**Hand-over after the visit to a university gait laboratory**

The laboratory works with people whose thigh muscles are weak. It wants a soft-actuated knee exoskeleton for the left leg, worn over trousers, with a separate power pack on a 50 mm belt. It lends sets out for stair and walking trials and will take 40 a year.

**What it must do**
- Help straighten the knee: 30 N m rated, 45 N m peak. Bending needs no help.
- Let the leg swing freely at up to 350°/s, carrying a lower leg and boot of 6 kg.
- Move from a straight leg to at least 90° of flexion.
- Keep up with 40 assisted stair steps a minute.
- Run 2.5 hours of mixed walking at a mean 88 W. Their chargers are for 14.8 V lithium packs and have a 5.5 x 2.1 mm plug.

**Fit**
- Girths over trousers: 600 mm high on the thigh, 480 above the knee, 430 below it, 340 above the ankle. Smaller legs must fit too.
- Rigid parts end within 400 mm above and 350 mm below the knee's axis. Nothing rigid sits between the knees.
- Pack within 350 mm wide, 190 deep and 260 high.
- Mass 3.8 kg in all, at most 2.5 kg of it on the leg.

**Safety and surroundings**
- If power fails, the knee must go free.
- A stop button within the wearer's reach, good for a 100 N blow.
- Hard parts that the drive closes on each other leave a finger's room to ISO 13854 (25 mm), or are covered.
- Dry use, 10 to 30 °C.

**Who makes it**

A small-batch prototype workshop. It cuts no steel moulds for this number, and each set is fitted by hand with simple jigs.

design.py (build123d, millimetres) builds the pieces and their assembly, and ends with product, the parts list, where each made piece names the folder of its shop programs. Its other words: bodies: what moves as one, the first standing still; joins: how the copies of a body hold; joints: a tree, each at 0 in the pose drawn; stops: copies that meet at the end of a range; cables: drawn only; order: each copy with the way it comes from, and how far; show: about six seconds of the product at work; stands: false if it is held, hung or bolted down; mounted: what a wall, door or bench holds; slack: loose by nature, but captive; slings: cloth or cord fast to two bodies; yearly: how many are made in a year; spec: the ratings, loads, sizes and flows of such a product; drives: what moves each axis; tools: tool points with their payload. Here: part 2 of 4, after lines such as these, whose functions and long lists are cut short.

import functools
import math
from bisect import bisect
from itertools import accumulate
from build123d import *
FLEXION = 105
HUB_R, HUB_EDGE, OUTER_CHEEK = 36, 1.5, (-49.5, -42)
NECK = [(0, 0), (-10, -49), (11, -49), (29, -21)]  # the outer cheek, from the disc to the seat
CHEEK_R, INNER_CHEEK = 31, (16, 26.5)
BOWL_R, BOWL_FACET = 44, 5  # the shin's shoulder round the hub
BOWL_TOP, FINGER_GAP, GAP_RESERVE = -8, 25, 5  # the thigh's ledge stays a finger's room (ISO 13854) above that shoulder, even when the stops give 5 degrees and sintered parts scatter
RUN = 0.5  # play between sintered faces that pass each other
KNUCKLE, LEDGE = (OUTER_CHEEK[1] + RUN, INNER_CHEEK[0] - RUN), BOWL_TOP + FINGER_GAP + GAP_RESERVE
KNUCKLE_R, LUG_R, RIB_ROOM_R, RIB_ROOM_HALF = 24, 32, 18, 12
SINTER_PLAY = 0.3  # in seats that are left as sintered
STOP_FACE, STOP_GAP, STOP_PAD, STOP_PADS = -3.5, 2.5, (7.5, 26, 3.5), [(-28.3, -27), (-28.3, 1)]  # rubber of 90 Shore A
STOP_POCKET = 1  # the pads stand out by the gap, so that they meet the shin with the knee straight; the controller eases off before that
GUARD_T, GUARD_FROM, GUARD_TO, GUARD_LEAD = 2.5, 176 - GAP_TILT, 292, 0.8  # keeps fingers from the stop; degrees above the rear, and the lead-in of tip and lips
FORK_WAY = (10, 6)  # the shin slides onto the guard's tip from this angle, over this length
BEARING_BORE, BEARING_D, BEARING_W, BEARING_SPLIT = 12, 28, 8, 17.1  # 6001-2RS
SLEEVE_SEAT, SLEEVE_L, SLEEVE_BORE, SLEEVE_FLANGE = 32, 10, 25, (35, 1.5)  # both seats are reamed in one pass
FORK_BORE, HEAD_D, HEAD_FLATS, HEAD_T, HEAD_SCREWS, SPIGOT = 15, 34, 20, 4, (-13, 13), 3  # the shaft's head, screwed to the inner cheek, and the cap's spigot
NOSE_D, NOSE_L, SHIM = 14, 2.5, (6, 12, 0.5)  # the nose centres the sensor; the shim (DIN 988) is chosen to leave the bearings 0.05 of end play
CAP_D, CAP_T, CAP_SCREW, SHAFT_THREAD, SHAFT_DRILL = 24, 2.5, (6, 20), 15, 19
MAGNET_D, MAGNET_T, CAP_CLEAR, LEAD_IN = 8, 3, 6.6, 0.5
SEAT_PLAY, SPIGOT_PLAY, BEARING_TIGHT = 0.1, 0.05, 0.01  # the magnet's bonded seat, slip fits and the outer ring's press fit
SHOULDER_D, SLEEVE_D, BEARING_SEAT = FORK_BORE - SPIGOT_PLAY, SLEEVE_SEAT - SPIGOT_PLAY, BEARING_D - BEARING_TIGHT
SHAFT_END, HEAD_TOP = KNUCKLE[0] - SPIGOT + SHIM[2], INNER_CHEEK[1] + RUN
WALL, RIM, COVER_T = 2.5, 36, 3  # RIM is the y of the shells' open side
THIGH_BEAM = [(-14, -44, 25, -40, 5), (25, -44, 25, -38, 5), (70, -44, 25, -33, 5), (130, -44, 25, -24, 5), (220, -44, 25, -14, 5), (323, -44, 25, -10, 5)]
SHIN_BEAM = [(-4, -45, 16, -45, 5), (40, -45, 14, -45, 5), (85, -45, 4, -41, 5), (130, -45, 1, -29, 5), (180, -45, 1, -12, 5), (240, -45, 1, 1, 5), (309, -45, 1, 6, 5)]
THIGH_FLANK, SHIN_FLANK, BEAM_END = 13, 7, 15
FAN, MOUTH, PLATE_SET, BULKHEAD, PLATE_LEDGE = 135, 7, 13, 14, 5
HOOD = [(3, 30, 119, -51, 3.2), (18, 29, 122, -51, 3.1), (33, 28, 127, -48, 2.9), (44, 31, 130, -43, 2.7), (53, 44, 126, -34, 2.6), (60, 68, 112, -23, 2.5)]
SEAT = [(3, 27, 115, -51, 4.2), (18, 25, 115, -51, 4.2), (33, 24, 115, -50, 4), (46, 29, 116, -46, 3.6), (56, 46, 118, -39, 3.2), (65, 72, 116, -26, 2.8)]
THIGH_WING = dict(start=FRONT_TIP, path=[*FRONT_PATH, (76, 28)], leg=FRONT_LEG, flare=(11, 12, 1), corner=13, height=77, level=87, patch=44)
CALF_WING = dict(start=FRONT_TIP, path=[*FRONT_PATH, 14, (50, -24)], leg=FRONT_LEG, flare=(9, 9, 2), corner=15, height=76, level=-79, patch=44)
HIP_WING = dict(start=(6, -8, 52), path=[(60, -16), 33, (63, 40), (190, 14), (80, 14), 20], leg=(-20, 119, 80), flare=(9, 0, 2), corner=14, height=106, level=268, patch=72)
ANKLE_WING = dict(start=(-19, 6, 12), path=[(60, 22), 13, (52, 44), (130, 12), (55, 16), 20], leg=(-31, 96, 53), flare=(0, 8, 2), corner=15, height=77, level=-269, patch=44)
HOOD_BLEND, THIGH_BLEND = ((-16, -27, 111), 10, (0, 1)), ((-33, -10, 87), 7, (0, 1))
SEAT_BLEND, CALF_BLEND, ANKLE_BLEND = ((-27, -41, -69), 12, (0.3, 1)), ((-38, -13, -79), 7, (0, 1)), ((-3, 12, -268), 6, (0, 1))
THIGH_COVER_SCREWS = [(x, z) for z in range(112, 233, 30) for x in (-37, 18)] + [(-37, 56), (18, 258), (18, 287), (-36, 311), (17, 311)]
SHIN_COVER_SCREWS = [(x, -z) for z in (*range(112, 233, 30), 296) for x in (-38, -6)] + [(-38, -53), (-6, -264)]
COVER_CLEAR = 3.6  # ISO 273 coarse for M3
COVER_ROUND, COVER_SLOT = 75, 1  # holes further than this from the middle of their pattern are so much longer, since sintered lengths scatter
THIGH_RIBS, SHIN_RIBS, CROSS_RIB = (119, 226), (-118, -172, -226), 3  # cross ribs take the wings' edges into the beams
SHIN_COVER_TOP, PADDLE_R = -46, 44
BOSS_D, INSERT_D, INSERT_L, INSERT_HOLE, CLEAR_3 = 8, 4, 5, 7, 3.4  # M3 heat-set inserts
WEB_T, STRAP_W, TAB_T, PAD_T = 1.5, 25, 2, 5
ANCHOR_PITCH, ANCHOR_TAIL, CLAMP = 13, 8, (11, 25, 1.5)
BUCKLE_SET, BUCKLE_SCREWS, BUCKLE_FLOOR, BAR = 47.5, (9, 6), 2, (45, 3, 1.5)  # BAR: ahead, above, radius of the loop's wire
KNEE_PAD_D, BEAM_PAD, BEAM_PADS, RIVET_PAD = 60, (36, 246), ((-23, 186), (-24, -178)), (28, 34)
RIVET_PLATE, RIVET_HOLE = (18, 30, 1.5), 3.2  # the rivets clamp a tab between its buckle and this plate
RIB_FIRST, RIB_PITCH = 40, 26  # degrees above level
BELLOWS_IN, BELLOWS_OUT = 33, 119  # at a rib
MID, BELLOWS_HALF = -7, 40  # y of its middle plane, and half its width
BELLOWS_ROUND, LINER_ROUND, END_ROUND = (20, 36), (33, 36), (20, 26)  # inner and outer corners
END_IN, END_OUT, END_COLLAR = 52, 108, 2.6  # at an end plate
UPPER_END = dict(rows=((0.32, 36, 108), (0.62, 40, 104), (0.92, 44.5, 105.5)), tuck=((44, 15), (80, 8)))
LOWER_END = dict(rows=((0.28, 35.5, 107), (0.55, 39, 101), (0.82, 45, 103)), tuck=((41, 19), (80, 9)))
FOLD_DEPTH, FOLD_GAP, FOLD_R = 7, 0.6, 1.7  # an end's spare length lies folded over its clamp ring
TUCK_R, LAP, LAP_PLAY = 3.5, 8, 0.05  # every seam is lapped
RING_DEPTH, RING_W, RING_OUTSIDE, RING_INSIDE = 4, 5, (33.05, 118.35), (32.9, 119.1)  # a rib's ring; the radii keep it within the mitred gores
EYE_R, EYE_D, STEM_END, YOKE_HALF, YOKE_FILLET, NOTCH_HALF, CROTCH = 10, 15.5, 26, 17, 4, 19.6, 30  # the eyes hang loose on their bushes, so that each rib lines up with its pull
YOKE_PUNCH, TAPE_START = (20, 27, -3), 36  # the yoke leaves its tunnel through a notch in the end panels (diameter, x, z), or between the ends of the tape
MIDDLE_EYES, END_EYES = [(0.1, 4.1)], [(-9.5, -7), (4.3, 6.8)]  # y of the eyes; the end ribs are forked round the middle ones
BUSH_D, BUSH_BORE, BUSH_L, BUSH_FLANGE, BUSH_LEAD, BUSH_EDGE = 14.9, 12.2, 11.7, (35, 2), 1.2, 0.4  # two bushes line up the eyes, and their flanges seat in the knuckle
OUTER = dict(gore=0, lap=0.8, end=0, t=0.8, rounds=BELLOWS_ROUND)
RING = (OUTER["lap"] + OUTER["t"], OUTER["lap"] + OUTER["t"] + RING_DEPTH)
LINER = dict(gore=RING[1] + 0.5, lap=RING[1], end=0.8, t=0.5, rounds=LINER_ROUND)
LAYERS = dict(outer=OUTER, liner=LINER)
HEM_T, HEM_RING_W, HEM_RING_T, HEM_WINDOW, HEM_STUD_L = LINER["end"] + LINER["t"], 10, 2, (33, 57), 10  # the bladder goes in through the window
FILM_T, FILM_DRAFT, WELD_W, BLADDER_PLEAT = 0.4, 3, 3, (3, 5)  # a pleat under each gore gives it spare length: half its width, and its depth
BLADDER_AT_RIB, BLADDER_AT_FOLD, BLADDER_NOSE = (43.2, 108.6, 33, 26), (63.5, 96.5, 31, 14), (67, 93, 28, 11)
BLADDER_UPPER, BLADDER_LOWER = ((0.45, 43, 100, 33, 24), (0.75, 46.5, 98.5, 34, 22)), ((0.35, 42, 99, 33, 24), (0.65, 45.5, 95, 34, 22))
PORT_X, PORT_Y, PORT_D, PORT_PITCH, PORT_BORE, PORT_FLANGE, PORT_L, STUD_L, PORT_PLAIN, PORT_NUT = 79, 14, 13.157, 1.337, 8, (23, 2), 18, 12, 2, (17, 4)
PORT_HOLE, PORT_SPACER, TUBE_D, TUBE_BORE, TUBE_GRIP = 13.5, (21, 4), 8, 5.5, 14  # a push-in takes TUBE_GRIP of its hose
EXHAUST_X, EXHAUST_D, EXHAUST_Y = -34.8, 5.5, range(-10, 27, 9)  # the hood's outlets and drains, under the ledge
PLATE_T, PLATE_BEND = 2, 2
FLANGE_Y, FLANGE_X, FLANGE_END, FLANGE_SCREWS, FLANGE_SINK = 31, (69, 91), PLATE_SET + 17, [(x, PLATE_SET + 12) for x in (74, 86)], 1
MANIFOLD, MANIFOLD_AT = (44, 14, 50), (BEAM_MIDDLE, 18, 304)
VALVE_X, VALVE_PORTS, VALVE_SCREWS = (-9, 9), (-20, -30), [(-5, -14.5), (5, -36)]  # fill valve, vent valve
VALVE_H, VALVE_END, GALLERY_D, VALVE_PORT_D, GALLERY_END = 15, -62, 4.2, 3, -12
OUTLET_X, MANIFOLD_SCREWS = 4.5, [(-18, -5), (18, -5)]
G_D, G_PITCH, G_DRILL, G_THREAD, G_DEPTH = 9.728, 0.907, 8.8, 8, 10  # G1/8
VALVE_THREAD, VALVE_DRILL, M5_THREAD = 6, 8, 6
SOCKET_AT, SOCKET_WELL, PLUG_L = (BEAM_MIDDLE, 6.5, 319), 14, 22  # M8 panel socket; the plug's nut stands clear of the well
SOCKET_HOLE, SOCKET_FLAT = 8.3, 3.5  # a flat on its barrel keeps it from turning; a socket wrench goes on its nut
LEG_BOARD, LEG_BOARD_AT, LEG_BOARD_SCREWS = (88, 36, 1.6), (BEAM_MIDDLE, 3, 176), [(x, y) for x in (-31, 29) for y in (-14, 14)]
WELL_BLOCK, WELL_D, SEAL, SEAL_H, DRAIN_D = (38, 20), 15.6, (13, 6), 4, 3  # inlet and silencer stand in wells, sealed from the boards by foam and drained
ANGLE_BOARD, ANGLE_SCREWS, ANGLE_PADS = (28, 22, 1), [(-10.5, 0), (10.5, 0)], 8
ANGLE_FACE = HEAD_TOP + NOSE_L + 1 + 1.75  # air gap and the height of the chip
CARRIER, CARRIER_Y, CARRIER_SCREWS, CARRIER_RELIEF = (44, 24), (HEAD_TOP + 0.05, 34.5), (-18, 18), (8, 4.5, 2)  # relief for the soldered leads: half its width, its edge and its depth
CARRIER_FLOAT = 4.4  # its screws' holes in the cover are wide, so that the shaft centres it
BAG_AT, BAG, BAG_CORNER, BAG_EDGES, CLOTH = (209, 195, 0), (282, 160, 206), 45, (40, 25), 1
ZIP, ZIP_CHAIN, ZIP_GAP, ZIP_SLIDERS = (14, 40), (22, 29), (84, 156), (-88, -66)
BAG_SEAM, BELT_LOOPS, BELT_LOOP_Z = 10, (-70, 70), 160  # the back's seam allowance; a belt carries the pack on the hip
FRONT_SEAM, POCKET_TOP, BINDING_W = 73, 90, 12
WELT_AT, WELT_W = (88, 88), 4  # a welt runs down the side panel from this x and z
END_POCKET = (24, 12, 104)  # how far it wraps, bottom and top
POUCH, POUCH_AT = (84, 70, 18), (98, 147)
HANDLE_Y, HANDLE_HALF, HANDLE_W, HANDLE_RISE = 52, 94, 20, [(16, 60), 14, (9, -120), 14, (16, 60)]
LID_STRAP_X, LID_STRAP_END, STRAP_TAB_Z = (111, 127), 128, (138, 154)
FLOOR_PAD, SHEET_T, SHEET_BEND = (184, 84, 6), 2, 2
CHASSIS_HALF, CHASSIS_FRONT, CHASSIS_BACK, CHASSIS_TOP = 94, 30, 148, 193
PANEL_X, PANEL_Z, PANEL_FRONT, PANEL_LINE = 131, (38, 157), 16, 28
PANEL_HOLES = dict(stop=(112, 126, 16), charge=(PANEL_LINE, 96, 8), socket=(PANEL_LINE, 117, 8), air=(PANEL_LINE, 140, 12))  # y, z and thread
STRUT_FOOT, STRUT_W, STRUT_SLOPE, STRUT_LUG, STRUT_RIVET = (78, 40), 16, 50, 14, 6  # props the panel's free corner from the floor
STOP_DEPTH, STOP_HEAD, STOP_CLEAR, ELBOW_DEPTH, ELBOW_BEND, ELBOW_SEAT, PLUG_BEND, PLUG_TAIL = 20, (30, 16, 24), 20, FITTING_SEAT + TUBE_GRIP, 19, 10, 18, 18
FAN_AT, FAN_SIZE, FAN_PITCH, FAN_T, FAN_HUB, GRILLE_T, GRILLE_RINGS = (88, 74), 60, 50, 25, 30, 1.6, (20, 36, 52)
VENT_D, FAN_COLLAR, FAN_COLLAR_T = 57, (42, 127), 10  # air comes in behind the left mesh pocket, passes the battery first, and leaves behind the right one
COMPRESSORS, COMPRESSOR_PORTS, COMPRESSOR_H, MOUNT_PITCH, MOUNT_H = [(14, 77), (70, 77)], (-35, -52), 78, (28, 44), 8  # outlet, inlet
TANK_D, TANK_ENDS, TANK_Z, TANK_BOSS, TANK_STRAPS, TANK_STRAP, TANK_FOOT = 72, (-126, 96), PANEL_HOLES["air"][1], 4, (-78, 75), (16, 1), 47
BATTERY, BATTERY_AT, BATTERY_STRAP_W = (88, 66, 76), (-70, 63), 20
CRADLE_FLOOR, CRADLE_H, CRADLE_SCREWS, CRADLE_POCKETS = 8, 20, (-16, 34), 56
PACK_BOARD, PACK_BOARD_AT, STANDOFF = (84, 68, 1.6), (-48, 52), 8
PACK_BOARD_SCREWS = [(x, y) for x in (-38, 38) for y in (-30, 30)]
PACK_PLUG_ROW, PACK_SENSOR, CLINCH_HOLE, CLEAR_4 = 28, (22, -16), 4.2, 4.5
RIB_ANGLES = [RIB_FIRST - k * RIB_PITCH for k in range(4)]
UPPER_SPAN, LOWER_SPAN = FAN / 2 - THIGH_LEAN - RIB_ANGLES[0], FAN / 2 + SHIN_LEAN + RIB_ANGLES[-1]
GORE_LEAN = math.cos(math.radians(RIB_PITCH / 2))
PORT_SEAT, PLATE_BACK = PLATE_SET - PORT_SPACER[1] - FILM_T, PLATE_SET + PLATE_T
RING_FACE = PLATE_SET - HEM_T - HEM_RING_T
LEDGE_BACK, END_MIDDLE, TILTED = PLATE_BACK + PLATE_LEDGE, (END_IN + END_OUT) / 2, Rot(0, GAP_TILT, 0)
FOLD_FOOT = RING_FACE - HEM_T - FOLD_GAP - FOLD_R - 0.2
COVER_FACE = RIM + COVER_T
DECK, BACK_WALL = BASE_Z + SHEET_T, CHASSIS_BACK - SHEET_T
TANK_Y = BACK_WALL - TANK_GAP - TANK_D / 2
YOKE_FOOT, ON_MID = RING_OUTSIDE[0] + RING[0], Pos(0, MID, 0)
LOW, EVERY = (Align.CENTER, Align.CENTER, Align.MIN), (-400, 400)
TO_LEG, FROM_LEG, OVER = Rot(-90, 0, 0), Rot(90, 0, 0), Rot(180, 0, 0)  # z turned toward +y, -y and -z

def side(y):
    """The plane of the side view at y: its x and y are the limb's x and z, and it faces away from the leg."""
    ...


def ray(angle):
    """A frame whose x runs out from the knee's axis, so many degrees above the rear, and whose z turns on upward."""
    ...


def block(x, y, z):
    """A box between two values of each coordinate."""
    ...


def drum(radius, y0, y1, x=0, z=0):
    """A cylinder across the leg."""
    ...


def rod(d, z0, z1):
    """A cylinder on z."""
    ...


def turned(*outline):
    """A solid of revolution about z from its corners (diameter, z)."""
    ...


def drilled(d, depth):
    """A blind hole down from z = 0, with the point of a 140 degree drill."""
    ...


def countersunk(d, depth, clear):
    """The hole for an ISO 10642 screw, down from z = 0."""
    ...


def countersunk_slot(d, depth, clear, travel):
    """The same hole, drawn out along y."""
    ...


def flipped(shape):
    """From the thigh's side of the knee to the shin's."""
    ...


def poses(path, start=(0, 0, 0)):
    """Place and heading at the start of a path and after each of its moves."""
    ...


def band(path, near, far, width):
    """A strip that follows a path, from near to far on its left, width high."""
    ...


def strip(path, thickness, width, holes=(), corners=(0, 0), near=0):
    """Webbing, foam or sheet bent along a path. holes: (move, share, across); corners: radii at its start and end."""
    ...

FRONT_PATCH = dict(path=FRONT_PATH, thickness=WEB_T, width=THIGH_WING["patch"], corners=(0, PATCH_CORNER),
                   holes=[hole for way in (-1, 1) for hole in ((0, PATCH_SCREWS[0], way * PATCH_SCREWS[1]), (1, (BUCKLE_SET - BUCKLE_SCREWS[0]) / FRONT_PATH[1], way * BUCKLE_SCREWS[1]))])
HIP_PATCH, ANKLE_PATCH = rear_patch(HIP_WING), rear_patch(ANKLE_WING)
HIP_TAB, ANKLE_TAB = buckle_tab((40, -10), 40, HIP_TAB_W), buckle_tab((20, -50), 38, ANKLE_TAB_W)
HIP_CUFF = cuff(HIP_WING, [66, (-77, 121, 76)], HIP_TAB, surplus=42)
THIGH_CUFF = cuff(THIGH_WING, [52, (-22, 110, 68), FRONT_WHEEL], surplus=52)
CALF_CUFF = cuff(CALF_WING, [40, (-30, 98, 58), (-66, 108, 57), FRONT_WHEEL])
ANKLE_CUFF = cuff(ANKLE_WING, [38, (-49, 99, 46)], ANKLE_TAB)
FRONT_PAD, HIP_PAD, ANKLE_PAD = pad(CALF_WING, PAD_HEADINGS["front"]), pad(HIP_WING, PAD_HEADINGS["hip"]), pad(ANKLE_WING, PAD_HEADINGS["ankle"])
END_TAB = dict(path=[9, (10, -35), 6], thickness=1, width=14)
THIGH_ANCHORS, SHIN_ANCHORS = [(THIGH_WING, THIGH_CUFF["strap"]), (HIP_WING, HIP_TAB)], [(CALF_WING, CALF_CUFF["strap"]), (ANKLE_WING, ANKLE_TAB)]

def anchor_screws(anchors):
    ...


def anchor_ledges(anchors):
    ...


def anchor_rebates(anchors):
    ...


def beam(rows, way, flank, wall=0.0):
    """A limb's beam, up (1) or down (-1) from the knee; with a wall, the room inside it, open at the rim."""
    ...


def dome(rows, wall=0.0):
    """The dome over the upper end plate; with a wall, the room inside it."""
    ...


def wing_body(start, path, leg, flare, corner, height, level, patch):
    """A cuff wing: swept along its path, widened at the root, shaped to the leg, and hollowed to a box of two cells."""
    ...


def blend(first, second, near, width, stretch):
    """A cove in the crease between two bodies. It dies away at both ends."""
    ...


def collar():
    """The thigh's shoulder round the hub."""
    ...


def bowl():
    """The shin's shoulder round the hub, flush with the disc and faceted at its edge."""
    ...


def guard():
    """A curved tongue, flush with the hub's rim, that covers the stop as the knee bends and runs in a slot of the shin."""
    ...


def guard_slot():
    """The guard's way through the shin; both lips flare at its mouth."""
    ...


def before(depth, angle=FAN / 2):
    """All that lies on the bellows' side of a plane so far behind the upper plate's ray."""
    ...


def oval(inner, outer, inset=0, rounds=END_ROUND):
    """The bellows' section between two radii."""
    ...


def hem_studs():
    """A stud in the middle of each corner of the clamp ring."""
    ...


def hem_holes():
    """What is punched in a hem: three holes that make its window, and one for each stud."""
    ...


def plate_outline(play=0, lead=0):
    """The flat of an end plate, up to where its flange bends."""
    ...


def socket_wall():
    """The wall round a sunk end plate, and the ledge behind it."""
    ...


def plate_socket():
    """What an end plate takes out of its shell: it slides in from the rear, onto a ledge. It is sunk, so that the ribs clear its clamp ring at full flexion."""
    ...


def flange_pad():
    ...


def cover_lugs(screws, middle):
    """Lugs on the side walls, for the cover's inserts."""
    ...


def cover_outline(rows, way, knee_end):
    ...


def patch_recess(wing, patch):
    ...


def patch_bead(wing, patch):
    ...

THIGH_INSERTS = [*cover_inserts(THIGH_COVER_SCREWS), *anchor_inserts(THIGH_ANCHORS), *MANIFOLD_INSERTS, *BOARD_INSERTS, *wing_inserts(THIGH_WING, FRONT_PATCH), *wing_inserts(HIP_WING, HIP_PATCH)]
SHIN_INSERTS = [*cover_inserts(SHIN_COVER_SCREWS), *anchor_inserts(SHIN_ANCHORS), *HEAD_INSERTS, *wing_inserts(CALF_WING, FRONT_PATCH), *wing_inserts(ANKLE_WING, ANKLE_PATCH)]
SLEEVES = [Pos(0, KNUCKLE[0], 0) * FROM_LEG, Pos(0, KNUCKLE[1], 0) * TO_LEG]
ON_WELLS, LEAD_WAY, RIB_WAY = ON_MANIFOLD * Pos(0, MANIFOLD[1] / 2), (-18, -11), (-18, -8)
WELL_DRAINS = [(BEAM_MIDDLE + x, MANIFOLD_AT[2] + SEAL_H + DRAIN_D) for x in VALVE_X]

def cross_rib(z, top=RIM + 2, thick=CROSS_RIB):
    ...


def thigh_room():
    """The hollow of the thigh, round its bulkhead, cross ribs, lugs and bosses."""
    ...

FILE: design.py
@functools.cache
def make_thigh_shell():
    spine = beam(THIGH_BEAM, 1, THIGH_FLANK)
    with BuildPart() as shell:
        add(spine)
        for limb, crease in ((wing_body(**THIGH_WING), THIGH_BLEND), (dome(HOOD), HOOD_BLEND)):
            add(limb)
            add(blend(spine, limb, *crease))
        add(wing_body(**HIP_WING))
        add(patch_bead(HIP_WING, HIP_PATCH))
        add(collar())
        add(before(MOUTH), mode=Mode.SUBTRACT)
        add([TILTED * block((-60, 60), (-60, 60), (-60, STOP_FACE)), TILTED * block((-60, 0), (-60, 60), (-60, LEDGE)) - drum(HUB_R, *KNUCKLE)], mode=Mode.SUBTRACT)
        add(thigh_room(), mode=Mode.SUBTRACT)
        add([patch_recess(THIGH_WING, FRONT_PATCH), patch_recess(HIP_WING, HIP_PATCH), *anchor_rebates(THIGH_ANCHORS)], mode=Mode.SUBTRACT)
        # Knuckle; the shin's seat meets its two lugs at full flexion.
        add([drum(KNUCKLE_R, *KNUCKLE), guard()])
        add((drum(LUG_R, *KNUCKLE) - ON_MID * drum(LUG_R, 1 - YOKE_HALF, YOKE_HALF - 1)) & ray(FLEXION - FAN / 2) * block((0, 40), (-60, 60), (-MOUTH, 40)))
        for radius, y0, y1 in ((HUB_R + RUN, -60, KNUCKLE[0]), (CHEEK_R + RUN, KNUCKLE[1], 60)):
            with BuildSketch(side(y1).rotated((0, -FORK_WAY[0], 0))):
                SlotCenterPoint((FORK_WAY[1] / 2, 0), (0, 0), 2 * radius)
            extrude(amount=y1 - y0, mode=Mode.SUBTRACT)
        # The slot leads the rib bushes to their seat on the axis.
        with BuildSketch(side(MID)):
            Circle(RIB_ROOM_R)
            Polygon((0, -RIB_ROOM_R), (24, -RIB_ROOM_R - 3), (40, 0), (24, 30), (5, 34), (0, RIB_ROOM_R), align=None)
        extrude(amount=RIB_ROOM_HALF, both=True, mode=Mode.SUBTRACT)
        add(drum(SLEEVE_SEAT / 2, -60, 60), mode=Mode.SUBTRACT)
        # Both sleeves stop on their flanges.
        flange, deep = SLEEVE_FLANGE[0] + 2 * SINTER_PLAY, SLEEVE_FLANGE[1]
        for place in SLEEVES:
            add(place * turned((0, 0), (0, -deep - LEAD_IN), (SLEEVE_SEAT, -deep - LEAD_IN), (SLEEVE_SEAT + 2 * LEAD_IN, -deep), (flange, -deep), (flange, 0)), mode=Mode.SUBTRACT)
        with Locations(*[TILTED * Pos(x, y, STOP_FACE) for x, y in STOP_PADS]):
            Box(STOP_PAD[0] + 0.4, STOP_PAD[1] + 0.4, 2 * STOP_POCKET, mode=Mode.SUBTRACT)
        add(flange_pad())
        add(plate_socket(), mode=Mode.SUBTRACT)
        # Ways for the air inlet, the silencer, the socket, the exhaust and the leads of angle board and dump valve.
        add([ON_WELLS * Pos(x, 0) * rod(WELL_D, 0, 30) for x in VALVE_X] + [drum(DRAIN_D / 2, RIM - 9, RIM, x, z) for x, z in WELL_DRAINS], mode=Mode.SUBTRACT)
        add([Pos(SOCKET_AT) * rod(SOCKET_WELL, 0, 20), Pos(SOCKET_AT) * (rod(SOCKET_HOLE, -4, 0) - block((SOCKET_FLAT + 0.1, 9), EVERY, EVERY))], mode=Mode.SUBTRACT)
        add([TILTED * Pos(EXHAUST_X, y) * rod(EXHAUST_D, LEDGE, LEDGE + 7) for y in EXHAUST_Y], mode=Mode.SUBTRACT)
        add([block(way, (RIM - 4, RIM + 1), span) for way, span in ((LEAD_WAY, (20, 38)), (RIB_WAY, (THIGH_RIBS[0] - CROSS_RIB, THIGH_RIBS[0] + CROSS_RIB)))], mode=Mode.SUBTRACT)
        add([place * rod(INSERT_D, -INSERT_HOLE, 0) for place in THIGH_INSERTS], mode=Mode.SUBTRACT)
    return shell.part


def shin_room():
    """The hollow of the shin, round its bulkhead, lugs and cross ribs."""
    with BuildPart() as room:
        add(beam(SHIN_BEAM, -1, SHIN_FLANK, WALL))
        add(flipped(dome(SEAT, WALL)))
        add(drum(BOWL_R - WALL - RUN, OUTER_CHEEK[1], RIM - 4))
        add([flipped(before(BULKHEAD)), flipped(socket_wall())], mode=Mode.SUBTRACT)
        add(TILTED * block((-60, 60), (-60, 60), (BOWL_TOP - 6, 60)), mode=Mode.SUBTRACT)
        add([drum(HUB_R - GUARD_T, -60, 60), drum(BOWL_R + 2, -60, OUTER_CHEEK[1]), drum(HUB_R + RUN, INNER_CHEEK[0], 60)], mode=Mode.SUBTRACT)
        add([block((-60, 60), (RIM - 3.2, 60), (SHIN_COVER_TOP - 4, 0)), block((SHIN_BEAM[-1][2] - 3, 60), (RIM - 3.2, 60), (-125, 0))], mode=Mode.SUBTRACT)
        add(cover_lugs(SHIN_COVER_SCREWS, ANKLE_WING["leg"][0]) + anchor_ledges(SHIN_ANCHORS), mode=Mode.SUBTRACT)
        add([cross_rib(z, RIM - 1) & block((-60, SHIN_BEAM[-1][2]), EVERY, EVERY) for z in SHIN_RIBS], mode=Mode.SUBTRACT)
    return room.part


@functools.cache
def make_shin_shell():
    spine = beam(SHIN_BEAM, -1, SHIN_FLANK)
    with BuildPart() as shell:
        add(spine)
        for limb, crease in ((wing_body(**CALF_WING), CALF_BLEND), (wing_body(**ANKLE_WING), ANKLE_BLEND), (flipped(dome(SEAT)), SEAT_BLEND)):
            add(limb)
            add(blend(spine, limb, *crease))
        add(patch_bead(ANKLE_WING, ANKLE_PATCH))
        add(bowl())
        add(flipped(before(MOUTH)), mode=Mode.SUBTRACT)
        add([TILTED * block((-60, 60), (-60, 60), (STOP_FACE - STOP_GAP, 60)), TILTED * block((-60, 0), (-60, 60), (BOWL_TOP, 60)) - drum(HUB_R - GUARD_T, *KNUCKLE)], mode=Mode.SUBTRACT)
        add(shin_room(), mode=Mode.SUBTRACT)
        add([patch_recess(CALF_WING, FRONT_PATCH), patch_recess(ANKLE_WING, ANKLE_PATCH), *anchor_rebates(SHIN_ANCHORS)], mode=Mode.SUBTRACT)
        # Fork, with room for the thigh's knuckle, guard and cover.
        add([drum(KNUCKLE_R + RUN, OUTER_CHEEK[1], INNER_CHEEK[0]), drum(CHEEK_R + RUN, INNER_CHEEK[1], 60), drum(PADDLE_R + 1.5, RIM - RUN, 60)], mode=Mode.SUBTRACT)
        add(outer_cheek())
        add(drum(CHEEK_R, *INNER_CHEEK))
        add(guard_slot(), mode=Mode.SUBTRACT)
        add(drum(FORK_BORE / 2, -60, 60), mode=Mode.SUBTRACT)
        with BuildSketch(side(HEAD_TOP)):
            Circle(HEAD_D / 2 + SINTER_PLAY)
            Rectangle(HEAD_FLATS + 2 * SINTER_PLAY, 2 * HEAD_D, mode=Mode.INTERSECT)
        extrude(amount=HEAD_T, mode=Mode.SUBTRACT)
        mouth = turned((0, 0), (0, -LEAD_IN), (FORK_BORE, -LEAD_IN), (FORK_BORE + 2 * LEAD_IN, 0))
        add([Pos(0, OUTER_CHEEK[0], 0) * FROM_LEG * mouth, Pos(0, HEAD_TOP - HEAD_T, 0) * TO_LEG * mouth], mode=Mode.SUBTRACT)
        add(flipped(flange_pad()))
        add(flipped(plate_socket()), mode=Mode.SUBTRACT)
        add([place * rod(INSERT_D, -INSERT_HOLE, 0) for place in SHIN_INSERTS], mode=Mode.SUBTRACT)
    return shell.part


def outer_cheek():
    with BuildPart() as cheek:
        with BuildSketch(side(OUTER_CHEEK[1])):
            Circle(HUB_R)
            Polygon(*NECK, align=None)
        extrude(amount=OUTER_CHEEK[1] - OUTER_CHEEK[0])
        chamfer(cheek.faces().sort_by(Axis.Y)[0].edges(), HUB_EDGE)
        # Its neck is relieved inside for the ribs, which come up to the seat as the knee bends
        with Locations(Pos(0, MID + BELLOWS_ROUND[0] - BELLOWS_HALF, 0) * FROM_LEG):
            Torus(BELLOWS_IN + BELLOWS_ROUND[0], BELLOWS_ROUND[0] + RUN, mode=Mode.SUBTRACT)
    return cheek.part


def cover_holes(screws):
    """Round holes between the cuffs locate a cover and carry the twist; those toward its ends are slots along the limb."""
    middle = (min(z for _, z in screws) + max(z for _, z in screws)) / 2
    hole, slot = countersunk(3, COVER_T + 1, COVER_CLEAR), countersunk_slot(3, COVER_T + 1, COVER_CLEAR, COVER_SLOT)
    return [Pos(x, COVER_FACE, z) * TO_LEG * (slot if abs(z - middle) > COVER_ROUND else hole) for x, z in screws]


def make_thigh_cover():
    with BuildPart() as cover:
        extrude(side(RIM) * cover_outline(THIGH_BEAM, 1, 0), amount=-COVER_T)
        add(drum(PADDLE_R - 0.5, RIM, COVER_FACE) - block((0, 60), (0, 60), (-60, 60)))
        add(before(MOUTH), mode=Mode.SUBTRACT)
        add(drum(CHEEK_R, RIM, COVER_FACE))
        fillet(cover.edges().filter_by(Axis.Y).sort_by(Axis.Z)[0], 8)
        # A skirt, flush with the inner cheek, shuts the sensor in.
        add(drum(CHEEK_R, INNER_CHEEK[1] + 1, RIM) - drum(CHEEK_R - 2, 0, RIM) - block(LEAD_WAY, (RIM - 4, RIM), (10, 40)))
        for x in CARRIER_SCREWS:
            add(drum(5, CARRIER_Y[1], RIM, x))
            add([drum(CARRIER_FLOAT / 2, 0, COVER_FACE, x), drum(3.6, COVER_FACE - 2, COVER_FACE, x)], mode=Mode.SUBTRACT)
        add(cover_holes(THIGH_COVER_SCREWS + anchor_screws(THIGH_ANCHORS)) + [drum(DRAIN_D / 2, RIM, COVER_FACE, x, z) for x, z in WELL_DRAINS], mode=Mode.SUBTRACT)
    return cover.part


def make_shin_cover():
    with BuildPart() as cover:
        extrude(side(RIM) * cover_outline(SHIN_BEAM, -1, SHIN_COVER_TOP), amount=-COVER_T)
        add(cover_holes(SHIN_COVER_SCREWS + anchor_screws(SHIN_ANCHORS)), mode=Mode.SUBTRACT)
    return cover.part


# ================================================================ pivot: turned about z, which points away from the work
SHAFT_L, SHOULDER_L, CAP_L = HEAD_TOP - SHAFT_END, HEAD_TOP - KNUCKLE[1], KNUCKLE[0] - OUTER_CHEEK[0]
CARRIER_T, CARRIER_BED, CARRIER_WAY, CARRIER_BORE = CARRIER_Y[1] - CARRIER_Y[0], ANGLE_FACE - CARRIER_Y[0], ANGLE_BOARD[0] + 1, NOSE_D + SPIGOT_PLAY


def make_knee_shaft():
    with BuildPart() as shaft:
        add(turned((0, NOSE_L), (0, -SHAFT_L), (BEARING_BORE - 2 * LEAD_IN, -SHAFT_L), (BEARING_BORE, LEAD_IN - SHAFT_L), (BEARING_BORE, -SHOULDER_L),
                   (SHOULDER_D - LEAD_IN, -SHOULDER_L), (SHOULDER_D, LEAD_IN / 2 - SHOULDER_L), (SHOULDER_D, -HEAD_T), (HEAD_D, -HEAD_T), (HEAD_D, 0),
                   (NOSE_D, 0), (NOSE_D, NOSE_L - LEAD_IN), (NOSE_D - 2 * LEAD_IN, NOSE_L)))
        Box(HEAD_FLATS, 2 * HEAD_D, 4 * SHAFT_L, mode=Mode.INTERSECT)
        add([Pos(0, y) * (countersunk(3, HEAD_T, CLEAR_3) & rod(8, -HEAD_T, 0)) for y in HEAD_SCREWS], mode=Mode.SUBTRACT)
        add(rod(MAGNET_D + SEAT_PLAY, NOSE_L - MAGNET_T, NOSE_L), mode=Mode.SUBTRACT)
        add([Pos(0, 0, -SHAFT_L) * OVER * hole for hole in (drilled(CAP_SCREW[0] - 1, SHAFT_DRILL), rod(CAP_SCREW[0], -SHAFT_THREAD, 0))], mode=Mode.SUBTRACT)
    return shaft.part


def make_sensor_carrier():
    """It rides on the shaft's nose and head, which centre the angle board, keep its air gap and take the push of the wearer's knee."""
    with BuildPart() as carrier:
        Box(*CARRIER, CARRIER_T, align=LOW)
        add(block((-CARRIER_WAY / 2, CARRIER_WAY / 2), EVERY, (CARRIER_BED, CARRIER_T)), mode=Mode.SUBTRACT)
        half, edge, deep = CARRIER_RELIEF
        with BuildSketch(Plane.XY.offset(CARRIER_BED)):
            with Locations((0, -edge)):
                RectangleRounded(2 * half, CARRIER[1], 2, align=(Align.CENTER, Align.MAX))
        extrude(amount=-deep, mode=Mode.SUBTRACT)
        add(rod(CARRIER_BORE, 0, CARRIER_T), mode=Mode.SUBTRACT)
        add([Pos(x, 0) * rod(3, 0, CARRIER_T) for x in CARRIER_SCREWS] + [Pos(spot) * rod(2, 0, CARRIER_T) for spot in ANGLE_SCREWS], mode=Mode.SUBTRACT)
    return carrier.part


def make_pivot_cap():
    with BuildPart() as cap:
        add(turned((0, CAP_T), (0, -CAP_L), (SHOULDER_D - LEAD_IN, -CAP_L), (SHOULDER_D, LEAD_IN / 2 - CAP_L), (SHOULDER_D, 0), (CAP_D, 0), (CAP_D, CAP_T - 1), (CAP_D - 2, CAP_T)))
        add(Pos(0, 0, CAP_T) * countersunk(CAP_SCREW[0], 20, CAP_CLEAR), mode=Mode.SUBTRACT)
        add(rod(BEARING_BORE + SPIGOT_PLAY, -CAP_L, SPIGOT - CAP_L), mode=Mode.SUBTRACT)
    return cap.part


def make_bearing_sleeve():
    flange, deep = SLEEVE_FLANGE
    return turned((BEARING_SEAT + 2 * LEAD_IN, 0), (BEARING_SEAT, -LEAD_IN), (BEARING_SEAT, -BEARING_W), (SLEEVE_BORE, -BEARING_W), (SLEEVE_BORE, -SLEEVE_L),
                  (SLEEVE_D - 2 * LEAD_IN, -SLEEVE_L), (SLEEVE_D, LEAD_IN - SLEEVE_L), (SLEEVE_D, -deep), (flange, -deep), (flange, 0))


def make_stop_pad():
    with BuildPart() as stop:
        with BuildSketch():
            RectangleRounded(*STOP_PAD[:2], 1)
        extrude(amount=STOP_PAD[2])
    return stop.part


# ================================================================ bellows
def make_rib_bush():
    flange, deep = BUSH_FLANGE
    return turned((BUSH_BORE + 2 * BUSH_LEAD, 0), (flange - 2, 0), (flange, -1), (flange, -deep), (BUSH_D, -deep), (BUSH_D, BUSH_EDGE - BUSH_L), (BUSH_D - 2 * BUSH_EDGE, -BUSH_L),
                  (BUSH_BORE + 2 * BUSH_EDGE, -BUSH_L), (BUSH_BORE, BUSH_EDGE - BUSH_L), (BUSH_BORE, -BUSH_LEAD))


def rib_plan(eyes):
    """A rib's outline in the plane of its ring: the stem widens to a yoke, which spreads its pull along the ring."""
    half = lambda y, way: [(-EYE_R, y), (STEM_END, y), (YOKE_FOOT, way * YOKE_HALF), (YOKE_FOOT + 1, way * YOKE_HALF)]
    with BuildSketch() as plan:
        add(oval(*RING_OUTSIDE, RING[0], BELLOWS_ROUND))
        Polygon(*half(eyes[0][0], -1), *half(eyes[-1][1], 1)[::-1], align=None)
        fillet([corner for corner in plan.vertices() if corner.X > 0 and abs(corner.Y) < YOKE_HALF + 1 and corner.X < YOKE_FOOT + 1], YOKE_FILLET)
    return plan.sketch


def rib_window():
    return oval(*RING_INSIDE, RING[1], LINER_ROUND)


def stem_tangent(way):
    """Where the stem's upper (1) or lower (-1) slope leaves the eye."""
    angle = math.atan2(RING_W / 2, STEM_END) + math.acos(EYE_R / math.hypot(STEM_END, RING_W / 2))
    return EYE_R * math.cos(angle), way * EYE_R * math.sin(angle)


def rib(eyes):
    """A ring round the liner, on a stem with one eye or a fork with two. It takes the bellows' outward push: 300 N at peak torque."""
    half = lambda way: [stem_tangent(way), (STEM_END, way * RING_W / 2), (YOKE_FOOT + 1, way * RING_W / 2)]
    with BuildPart() as part:
        with BuildSketch(side(NOTCH_HALF)):
            Circle(EYE_R)
            Polygon(*half(-1), *half(1)[::-1], align=None)
            Circle(EYE_D / 2, mode=Mode.SUBTRACT)
        extrude(amount=2 * NOTCH_HALF)
        extrude(rib_plan(eyes), amount=EYE_R + 1, both=True, mode=Mode.INTERSECT)
        extrude(oval(*RING_OUTSIDE, RING[0], BELLOWS_ROUND), amount=RING_W / 2, both=True)
        extrude(rib_window(), amount=RING_W, both=True, mode=Mode.SUBTRACT)
        for (_, y0), (y1, _) in zip(eyes, eyes[1:]):
            with BuildSketch():
                with Locations((0, (y0 + y1) / 2)):
                    SlotOverall(2 * CROTCH, y1 - y0)
            extrude(amount=EYE_R + 1, both=True, mode=Mode.SUBTRACT)
    return part.part


def make_middle_rib():
    return rib(MIDDLE_EYES)


def make_end_rib():
    return rib(END_EYES)


def gore_band(layer):
    """Where a gore starts, and its path round the bellows. Its ends lap on the rim."""
    inset, lap = layer["gore"], layer["t"] + LAP_PLAY
    inner, outer, half = (BELLOWS_IN + inset) * GORE_LEAN, (BELLOWS_OUT - inset) * GORE_LEAN, BELLOWS_HALF - inset
    far, near = [radius - inset for radius in layer["rounds"]]
    flank, end, under = outer - inner - near - far, half - near + LAP / 2, lap * (layer == LINER)
    path = [end, (near, 90), flank - under, (far, 90), 2 * (half - far), (far, 90), flank + lap - under, (near, 90), end]
    return Location((outer - under, -LAP / 2, 0), 90), path


def gore(layer):
    """One facet of a layer: a tube mitred to two ribs. The outer one is notched for their yokes."""
    start, path = gore_band(layer)
    with BuildPart() as part:
        add(start * band(path, 0, layer["t"], 80))
        for way in (1, -1):
            add(ray(way * RIB_PITCH / 2) * block((0, 160), (-50, 50), (0, way * 60)), mode=Mode.SUBTRACT)
            if layer == OUTER:
                add(ray(way * RIB_PITCH / 2) * block((20, 40), (-NOTCH_HALF, NOTCH_HALF), (-way * (RING_W / 2 + 0.3), way)), mode=Mode.SUBTRACT)
    return part.part


def lap_body(layer, depth, way, over):
    """A solid that reaches from a rib's plane into the gore above (1) or below (-1), so far under the lap's outside."""
    ahead = Vector(0, 0, way).rotate(Axis.Y, -way * RIB_PITCH / 2)
    return Solid.extrude(oval(BELLOWS_IN, BELLOWS_OUT, layer["lap"] + depth, layer["rounds"]).face(), ahead * (LAP + over))


def tape_body(layer, depth, over=0):
    with BuildPart() as part:
        add([lap_body(layer, depth, way, over) for way in (1, -1)])
    return part.part


def tape(layer):
    """A bias-cut band that laps two gores where they meet. The outer tape and the liner's make the rib's tunnel."""
    with BuildPart() as part:
        add(tape_body(layer, 0))
        add(tape_body(layer, layer["t"], 1), mode=Mode.SUBTRACT)
        if layer == OUTER:
            add(block((0, TAPE_START), EVERY, EVERY), mode=Mode.SUBTRACT)
    return part.part


def end_hull(layer, rows, span, depth):
    """An end of the bellows between its rib's collar and its fold, so far under a layer's outside."""
    end = layer["end"] + depth
    between = ((layer["lap"] + 2 * layer["end"]) / 3 + depth, [(a + 2 * b) / 3 for a, b in zip(layer["rounds"], END_ROUND)])
    with BuildPart() as part:
        loft([Pos(0, 0, END_COLLAR) * oval(BELLOWS_IN, BELLOWS_OUT, layer["lap"] + depth, layer["rounds"]),
              *[ray(share * span) * Pos(0, 0, END_COLLAR) * oval(inner, outer, *((end,) if k else between)) for k, (share, inner, outer) in enumerate(rows)],
              ray(span) * Pos(0, 0, FOLD_FOOT) * oval(END_IN, END_OUT, end)])
    return part.part

@functools.cache
def tuck_way(rows, tuck, span):
    """Points along a tuck, which starts round an end's inner corner and dies away outward."""
    (x0, z0), (x1, z1) = tuck
    flank, spots = end_hull(OUTER, rows, span, 0), []
    for share, lift in ((0, TUCK_R + 1), (0.25, 1.2), (0.5, 1.2), (0.75, 2), (1, TUCK_R + 1)):
        spot, normal = flank.find_intersection_points(Axis((x0 + (x1 - x0) * share, 0, z0 + (z1 - z0) * share), (0, 1, 0)))[-1]
        spots.append(spot + normal * lift)
    return spots


def tuck_body(spots, radius):
    with BuildPart() as part:
        with BuildLine() as line:
            Spline(*spots)
        with BuildSketch(Plane(line.line @ 0, z_dir=line.line % 0)):
            Circle(radius)
        sweep()
    return part.part


def end_fold(depth):
    """The fold and the turn round the clamp ring as a solid, so far under the outside."""
    top = RING_FACE - HEM_T + depth
    with BuildPart() as fold:
        extrude(Pos(0, 0, FOLD_FOOT) * oval(END_IN, END_OUT, depth), amount=PLATE_SET - depth - FOLD_FOOT)
        with BuildSketch(Plane.XY.offset(top)):
            add(oval(END_IN, END_OUT, -1))
            add(oval(END_IN, END_OUT, FOLD_DEPTH + depth), mode=Mode.SUBTRACT)
        extrude(amount=-FOLD_GAP - 2 * depth, mode=Mode.SUBTRACT)
        flats = fold.faces().filter_by(Plane.XY).sort_by(Axis.Z)[1:]
        fillet([edge for flat in flats for edge in flat.outer_wire().edges()], FOLD_R - depth)
        fillet([edge for flat in fold.faces().filter_by(Plane.XY) for wire in flat.inner_wires() for edge in wire.edges()], FOLD_GAP / 3 + depth)
    return fold.part


def end_body(layer, rows, tuck, span, depth, over=0):
    """An end of the bellows as a solid, so far under a layer's outside: from its lap in the first gore, through the fold and round the clamp ring, to the plate."""
    end = layer["end"] + depth
    crease = tuck_body(tuck_way(rows, tuck, span), TUCK_R + end)
    with BuildPart() as part:
        add(end_hull(layer, rows, span, depth))
        add(crease, mode=Mode.SUBTRACT)
        extrude(oval(BELLOWS_IN, BELLOWS_OUT, layer["lap"] + depth, layer["rounds"]), amount=END_COLLAR)
        add(lap_body(layer, depth, -1, over))
        add(ray(span) * end_fold(end))
    return part.part


@functools.cache
def end_panel(name, rows, tuck, span):  # the laps between the two panels and the notches of the hem are drawn flush
    """Half of a cone, cut flat. Its fold gives it spare length, so that it is still slack with the knee straight."""
    layer = LAYERS[name]
    with BuildPart() as part:
        add(end_body(layer, rows, tuck, span, 0))
        add(end_body(layer, rows, tuck, span, layer["t"], 1), mode=Mode.SUBTRACT)
        add([ray(span) * Pos(x, y, PLATE_SET) * rod(d, -HEM_T - 0.5, 1) for x, y, d in hem_holes()], mode=Mode.SUBTRACT)
        if layer == OUTER:
            add(drum(YOKE_PUNCH[0] / 2, -BELLOWS_HALF, BELLOWS_HALF, *YOKE_PUNCH[1:]), mode=Mode.SUBTRACT)
        add(block(EVERY, (-60, 0), EVERY), mode=Mode.SUBTRACT)
    return part.part


def make_outer_gore():
    return gore(OUTER)


def make_liner_gore():
    return gore(LINER)


def make_outer_tape():
    return tape(OUTER)


def make_liner_tape():
    return tape(LINER)


def make_upper_left_outer_panel():
    return make_upper_right_outer_panel().mirror(Plane.XZ)


def make_upper_right_outer_panel():
    return end_panel("outer", **UPPER_END, span=UPPER_SPAN)


def make_upper_left_liner_panel():
    return make_upper_right_liner_panel().mirror(Plane.XZ)


def make_upper_right_liner_panel():
    return end_panel("liner", **UPPER_END, span=UPPER_SPAN)


def make_lower_left_outer_panel():
    return end_panel("outer", **LOWER_END, span=LOWER_SPAN)


def make_lower_right_outer_panel():
    return make_lower_left_outer_panel().mirror(Plane.XZ)


def make_lower_left_liner_panel():
    return end_panel("liner", **LOWER_END, span=LOWER_SPAN)


def make_lower_right_liner_panel():
    return make_lower_left_liner_panel().mirror(Plane.XZ)


def make_clamp_ring():
    with BuildPart() as ring:
        with BuildSketch():
            add(oval(END_IN, END_OUT, HEM_T))
            with Locations((END_MIDDLE, 0)):
                SlotOverall(*HEM_WINDOW[::-1], rotation=90, mode=Mode.SUBTRACT)
            with Locations(*hem_studs()):
                Circle(3 / 2, mode=Mode.SUBTRACT)
        extrude(amount=HEM_RING_T)
    return ring.part


def bladder_rows(depth=0, pleated=True):
    """The bladder's sections from the lower plate to the upper: place, inner and outer radius, half the width, corners."""
    def end(angle, way, span, rows):
        plate, nose = ray(angle + way * span), [size + out * depth / 2 for size, out in zip(BLADDER_NOSE, (-1, 1, 1, 1))]
        return [*[(ray(angle + way * share * span), *sizes) for share, *sizes in rows],
                (plate * Pos(0, 0, way * (FOLD_FOOT - 2)), *BLADDER_AT_FOLD), (plate * Pos(0, 0, way * (PORT_SEAT + FILM_T - depth)), *nose)][::way]

    (inner, outer, half, corner), (wide, deep), middle = BLADDER_AT_RIB, BLADDER_PLEAT, []
    for angle in reversed(RIB_ANGLES):
        if middle and pleated:
            middle += [(ray(angle - RIB_PITCH / 2) * Pos(0, 0, z), inner * GORE_LEAN + cut, outer * GORE_LEAN - cut, half - cut, corner - cut)
                       for z, cut in ((-wide - depth, 0), (0, deep + depth), (wide + depth, 0))]
        middle.append((ray(angle), *BLADDER_AT_RIB))
    return [*end(RIB_ANGLES[-1], -1, LOWER_SPAN, BLADDER_LOWER), *middle, *end(RIB_ANGLES[0], 1, UPPER_SPAN, BLADDER_UPPER)]


def bladder_body(way, depth):
    """The bladder's half toward the leg (1) or away from it (-1) as a solid, so far under its outside."""
    halves = []
    for place, inner, outer, half, corner in bladder_rows(depth):
        with BuildSketch() as outline:
            with Locations(((inner + outer) / 2, way * (half - depth) / 2)):
                Trapezoid(outer - inner - 2 * depth, half - depth, 90 - FILM_DRAFT, rotation=90 - 90 * way)
            fillet(outline.vertices().group_by(Axis.Y)[-(way > 0)], corner - depth)
        halves.append(place * outline.sketch)
    with BuildPart() as part:
        loft(halves, ruled=True)
    return part.part


def stud_place(way):
    """Where the port (1) or the blind stud (-1) passes through its half of the bladder, z outward."""
    plate = ray(RIB_ANGLES[0] + UPPER_SPAN) if way > 0 else ray(RIB_ANGLES[-1] - LOWER_SPAN) * OVER
    return plate * Pos(PORT_X, PORT_Y, PORT_SEAT)


def bladder_fin():
    """The outline of the weld."""
    rows = bladder_rows(pleated=False)
    corners = [(row[0] * Pos(row[k], 0)).position for k, order in ((2, 1), (1, -1)) for row in rows[::order]]
    with BuildSketch() as fin:
        Polygon(*[(corner.X, corner.Z) for corner in corners], align=None)
        offset(amount=WELD_W)
    return fin.sketch


def bladder_half(way):
    with BuildPart() as half:
        extrude(side(0) * bladder_fin(), amount=FILM_T, dir=(0, way, 0))
        add(bladder_body(way, 0))
        add(bladder_body(way, FILM_T), mode=Mode.SUBTRACT)
        add(stud_place(way) * rod(PORT_HOLE, -1, 1), mode=Mode.SUBTRACT)
    return half.part


def make_right_bladder_half():
    return bladder_half(1)


def make_left_bladder_half():
    return bladder_half(-1)


def plate_flat(way):
    """The upper (1) or lower (-1) end plate without its flange."""
    with BuildSketch() as flat:
        add(plate_outline())
        with Locations((PORT_X, MID + way * PORT_Y)):
            Circle(PORT_HOLE / 2, mode=Mode.SUBTRACT)
        with Locations(*[(x, MID + y) for x, y in hem_studs()]):
            Circle(CLEAR_3 / 2, mode=Mode.SUBTRACT)
    return flat.sketch


def end_plate(way):
    outside = PLATE_BEND + PLATE_T
    with BuildPart() as plate:
        extrude(Pos(0, 0, PLATE_SET) * plate_flat(way), amount=PLATE_T)
        add(Plane((sum(FLANGE_X) / 2, FLANGE_Y - outside, PLATE_SET), x_dir=(0, 1, 0), z_dir=(1, 0, 0)).location
            * band([(outside, 90), FLANGE_END - PLATE_SET - outside], 0, PLATE_T, FLANGE_X[1] - FLANGE_X[0]))
        add([drum(CLINCH_HOLE / 2, FLANGE_Y - 3, FLANGE_Y + 1, x, z) for x, z in FLANGE_SCREWS], mode=Mode.SUBTRACT)
    return plate.part


def make_upper_end_plate():
    return end_plate(1)


def make_lower_end_plate():
    return flipped(end_plate(-1))


def flanged_stud(length, bore):
    """The flange lies inside the bladder; its edge is eased, so that the film can roll over it."""
    flange, deep = PORT_FLANGE
    return turned((bore, -deep), (flange, -deep), (flange, -1), (flange - 2, 0), (PORT_D, 0), (PORT_D, length - 1), (PORT_D - 2, length), (bore, length))


def make_air_port():
    return flanged_stud(PORT_L, PORT_BORE)


def make_end_stud():
    return flanged_stud(STUD_L, 0)


def make_end_tab():
    return strip(**END_TAB)


# ================================================================ valve block and boards
def make_manifold():
    """Supply to the fill valve, vent valve to the silencer; one gallery joins both to the bellows."""
    wide, thick, long = MANIFOLD
    with BuildPart() as manifold:
        add(block((-wide / 2, wide / 2), (0, thick), (-long, 0)))
        pipe_port = [rod(G_D, -G_THREAD, 0), drilled(G_DRILL, G_DEPTH)]
        for x in VALVE_X:
            add([Pos(x, thick / 2) * hole for hole in (*pipe_port, drilled(GALLERY_D, 2 - VALVE_PORTS[0]))], mode=Mode.SUBTRACT)
            add([Pos(x, 0, z) * FROM_LEG * drilled(VALVE_PORT_D, thick / 2) for z in VALVE_PORTS], mode=Mode.SUBTRACT)
            add([Pos(x + dx, 0, z) * FROM_LEG * hole for dx, z in VALVE_SCREWS for hole in (rod(2.5, -VALVE_THREAD, 0), drilled(2.05, VALVE_DRILL))], mode=Mode.SUBTRACT)
        riser, small_port = drilled(GALLERY_D, long + VALVE_PORTS[1]), rod(5, -M5_THREAD, 0)
        add([Pos(OUTLET_X, thick / 2, -long) * OVER * hole for hole in (*pipe_port, riser)], mode=Mode.SUBTRACT)
        add([Pos(wide / 2, thick / 2, VALVE_PORTS[1]) * Rot(0, 90, 0) * hole for hole in (small_port, drilled(GALLERY_D, wide / 2 - GALLERY_END + 2))], mode=Mode.SUBTRACT)
        add([drum(CLEAR_3 / 2, 0, thick, x, z) for x, z in MANIFOLD_SCREWS], mode=Mode.SUBTRACT)
    return manifold.part


def make_well_seal():
    with BuildPart() as seal:
        with BuildSketch():
            RectangleRounded(*WELL_BLOCK, 2)
            with Locations(*[(x, 0) for x in VALVE_X]):
                Circle(SEAL[0] / 2, mode=Mode.SUBTRACT)
        extrude(amount=SEAL[1])
    return seal.part


def bare_board(size, screws, hole=3.2):
    with BuildPart() as board:
        with BuildSketch():
            RectangleRounded(*size[:2], 2)
            with Locations(*screws):
                Circle(hole / 2, mode=Mode.SUBTRACT)
        extrude(amount=size[2])
    return board.part


def make_leg_board():
    return bare_board(LEG_BOARD, LEG_BOARD_SCREWS)


def make_angle_board():
    return bare_board(ANGLE_BOARD, ANGLE_SCREWS, 2.2)


def make_pack_board():
    return bare_board(PACK_BOARD, PACK_BOARD_SCREWS)


# ================================================================ webbing and pads
def make_front_patch():
    return strip(**FRONT_PATCH)


def make_hip_patch():
    return strip(**HIP_PATCH)


def make_ankle_patch():
    return strip(**ANKLE_PATCH)


def make_hip_tab():
    return strip(**HIP_TAB)


def make_ankle_tab():
    return strip(**ANKLE_TAB)


def make_hip_strap():
    return strip(**HIP_CUFF["strap"])


def make_thigh_strap():
    return strip(**THIGH_CUFF["strap"])


def make_calf_strap():
    return strip(**CALF_CUFF["strap"])


def make_ankle_strap():
    return strip(**ANKLE_CUFF["strap"])


def make_hip_loop_tape():
    return strip(**HIP_CUFF["loop"])


def make_hip_hook_tape():
    return strip(**HIP_CUFF["hook"])


def make_thigh_loop_tape():
    return strip(**THIGH_CUFF["loop"])


def make_thigh_hook_tape():
    return strip(**THIGH_CUFF["hook"])


def make_calf_loop_tape():
    return strip(**CALF_CUFF["loop"])


def make_calf_hook_tape():
    return strip(**CALF_CUFF["hook"])


def make_ankle_loop_tape():
    return strip(**ANKLE_CUFF["loop"])


def make_ankle_hook_tape():
    return strip(**ANKLE_CUFF["hook"])


def make_front_pad():
    return strip(**FRONT_PAD)


def make_hip_pad():
    return strip(**HIP_PAD)


def make_ankle_pad():
    return strip(**ANKLE_PAD)


def make_knee_pad():
    with BuildPart() as cushion:
        Cylinder(KNEE_PAD_D / 2, PAD_T, align=LOW)
    return cushion.part


def make_beam_pad():
    with BuildPart() as cushion:
        with BuildSketch():
            RectangleRounded(*BEAM_PAD, 8)
        extrude(amount=PAD_T)
    return cushion.part


def make_rivet_pad():
    with BuildPart() as cushion:
        with BuildSketch():
            RectangleRounded(*RIVET_PAD, 5)
        extrude(amount=PAD_T)
    return cushion.part


def make_rivet_plate():
    with BuildPart() as plate:
        with BuildSketch():
            RectangleRounded(*RIVET_PLATE[:2], 4)
            with GridLocations(0, 2 * BUCKLE_SCREWS[1], 1, 2):
                Circle(RIVET_HOLE / 2, mode=Mode.SUBTRACT)
        extrude(amount=RIVET_PLATE[2])
    return plate.part


def make_strap_clamp():
    with BuildPart() as clamp:
        with BuildSketch():
            RectangleRounded(*CLAMP[:2], 3)
            with GridLocations(0, ANCHOR_PITCH, 1, 2):
                Circle(CLEAR_3 / 2, mode=Mode.SUBTRACT)
        extrude(amount=CLAMP[2])
    return clamp.part


# ================================================================ bag
BAG_END = BAG[0] / 2
HANDLE_LEAD = HANDLE_HALF - poses(HANDLE_RISE)[-1].position.X / 2
HANDLE = dict(path=[HANDLE_LEAD, *HANDLE_RISE, HANDLE_LEAD], thickness=WEB_T, width=HANDLE_W)
HANGING_LOOP = dict(path=[9, (3, 90), 8, (4, -180), 11], thickness=1, width=10)
BELT_LOOP = dict(path=[22, (4, 90), (2.5, -90), 52, (2.5, -90), (4, 90), 22], thickness=WEB_T, width=STRAP_W)
BAG_BACK, GUSSET_HALF = BAG[1] - BAG_EDGES[1], (BAG_END - BAG_CORNER, BAG[2] / 2 - BAG_CORNER)
# The gusset starts under its own end, in the middle of the bottom, and steps out from that lap.
GUSSET_TURN, GUSSET_SIDE, GUSSET_STEP = (BAG_CORNER, 90), 2 * GUSSET_HALF[1], math.degrees(math.acos(1 - (CLOTH + LAP_PLAY) / (2 * BAG_SEAM)))
GUSSET_LAP = [BAG_SEAM + CLOTH, (BAG_SEAM, -GUSSET_STEP), (BAG_SEAM, GUSSET_STEP)]
GUSSET = [*GUSSET_LAP, GUSSET_HALF[0] + BAG_SEAM / 2 - poses(GUSSET_LAP)[-1].position.X, GUSSET_TURN, GUSSET_SIDE, GUSSET_TURN, 2 * GUSSET_HALF[0],
          GUSSET_TURN, GUSSET_SIDE, GUSSET_TURN, GUSSET_HALF[0] + BAG_SEAM / 2]
ON_GUSSET = Pos(-BAG_SEAM / 2, (ZIP[1] + BAG_BACK) / 2, CLOTH + LAP_PLAY) * FROM_LEG
BAG_HOLES = [(way, *FAN_AT, VENT_D) for way in (-1, 1)] + [(1, *PANEL_HOLES["stop"][:2], STOP_CLEAR)]
BINDING = dict(path=[FRONT_SEAM + BAG_END - BAG_EDGES[0], (BAG_EDGES[0] + CLOTH, -48)], thickness=CLOTH, width=BINDING_W)
WELT = dict(path=[WELT_AT[1] - BAG_EDGES[0], (BAG_EDGES[0], -16)], thickness=CLOTH, width=WELT_W)


@functools.cache
def bag_body(inset):
    """The filled bag, so far under its outside."""
    with BuildPart() as bag:
        with BuildSketch(side(inset)):
            with Locations((0, BAG[2] / 2)):
                RectangleRounded(BAG[0] - 2 * inset, BAG[2] - 2 * inset, BAG_CORNER - inset)
        extrude(amount=2 * inset - BAG[1])
        for end, radius in zip((0, -1), BAG_EDGES):
            fillet(bag.faces().sort_by(Axis.Y)[end].edges(), radius - inset)
    return bag.part


def cloth(inset, x=EVERY, y=EVERY, z=EVERY):
    """A panel that follows the bag, so far under its outside."""
    with BuildPart() as panel:
        add(bag_body(inset))
        add(bag_body(inset + CLOTH), mode=Mode.SUBTRACT)
        add(block(x, y, z), mode=Mode.INTERSECT)
    return panel.part


def make_bag_body():
    with BuildPart() as bag:
        add(ON_GUSSET * band(GUSSET, 0, CLOTH, BAG_BACK - ZIP[1]))
        add([Pos(way * BAG_END, y, z) * OUTWARD * rod(d, -5, 5) for way, y, z, d in BAG_HOLES], mode=Mode.SUBTRACT)
    return bag.part


def make_bag_back():
    return cloth(CLOTH, y=(BAG_BACK - BAG_SEAM, 300))


def make_belt_loop():
    return strip(**BELT_LOOP)


def make_bag_front():
    return cloth(0, x=(-300, FRONT_SEAM), y=(-10, ZIP[0]))


def make_bag_side_panel():
    return cloth(0, x=(FRONT_SEAM, 300), y=(-10, ZIP[0]))


def make_front_pocket():
    return cloth(-CLOTH, x=(-300, FRONT_SEAM), y=(-10, ZIP[0]), z=(0, POCKET_TOP))


def make_pocket_binding():
    return strip(**BINDING)


def make_panel_welt():
    return strip(**WELT)


def make_right_pocket():
    return cloth(-CLOTH, x=(BAG_END - END_POCKET[0], 300), y=(ZIP[1], 300), z=END_POCKET[1:])


def make_left_pocket():
    return make_right_pocket().mirror(Plane.YZ)


def make_left_lid_strap():
    return cloth(-CLOTH, x=[-x for x in LID_STRAP_X], y=(-10, ZIP[0]), z=(POCKET_TOP, 300))


def make_strap_tab():
    return cloth(-2 * CLOTH, x=[-x for x in LID_STRAP_X], y=(-10, ZIP[0]), z=STRAP_TAB_Z)


def make_right_lid_strap():
    return cloth(-CLOTH, x=LID_STRAP_X, y=(-10, ZIP[0]), z=(LID_STRAP_END, 300))


def pouch_body(inset):
    with BuildPart() as pouch:
        with BuildSketch():
            RectangleRounded(POUCH[0] - 2 * inset, POUCH[1] - 2 * inset, 24 - inset)
        extrude(amount=POUCH[2] - inset)
        fillet(pouch.edges().group_by(Axis.Z)[-1], 15 - inset)
    return pouch.part


def make_pouch():
    with BuildPart() as pouch:
        add(pouch_body(0))
        add(pouch_body(CLOTH), mode=Mode.SUBTRACT)
    return pouch.part


def make_handle():
    return strip(**HANDLE)


def make_hanging_loop():
    return strip(**HANGING_LOOP)


# ================================================================ chassis of the pack
BEND_OUT = SHEET_BEND + SHEET_T
PAD_MIDDLE = ZIP[1] + FLOOR_PAD[1] / 2
ON_PACK_BOARD = Pos(PACK_BOARD_AT[0], CHASSIS_BACK - STANDOFF, PACK_BOARD_AT[1]) * FROM_LEG
ON_TANK, ON_CRADLE, OUTWARD = Pos(0, TANK_Y, TANK_Z), Pos(*BATTERY_AT, DECK), Rot(0, 90, 0)
FEET = [(a * MOUNT_PITCH[0] / 2, b * MOUNT_PITCH[1] / 2) for a in (-1, 1) for b in (-1, 1)]
MOUNTS = [(x + dx, y + dy) for x, y in COMPRESSORS for dx, dy in FEET]
CRADLE_FEET = [(BATTERY_AT[0] + x, BATTERY_AT[1]) for x in CRADLE_SCREWS]
BOARD_POSTS = [(PACK_BOARD_AT[0] + x, PACK_BOARD_AT[1] + z) for x, z in PACK_BOARD_SCREWS]
TANK_FEET = [(x, TANK_Z + way * TANK_FOOT) for x in TANK_STRAPS for way in (-1, 1)]
FAN_CORNERS = [(FAN_AT[0] + a * FAN_PITCH / 2, FAN_AT[1] + b * FAN_PITCH / 2) for a in (-1, 1) for b in (-1, 1)]
STRUT_RUN = (PANEL_X - SHEET_T - STRUT_FOOT[0] - STRUT_LUG - BEND_OUT) / math.cos(math.radians(STRUT_SLOPE))
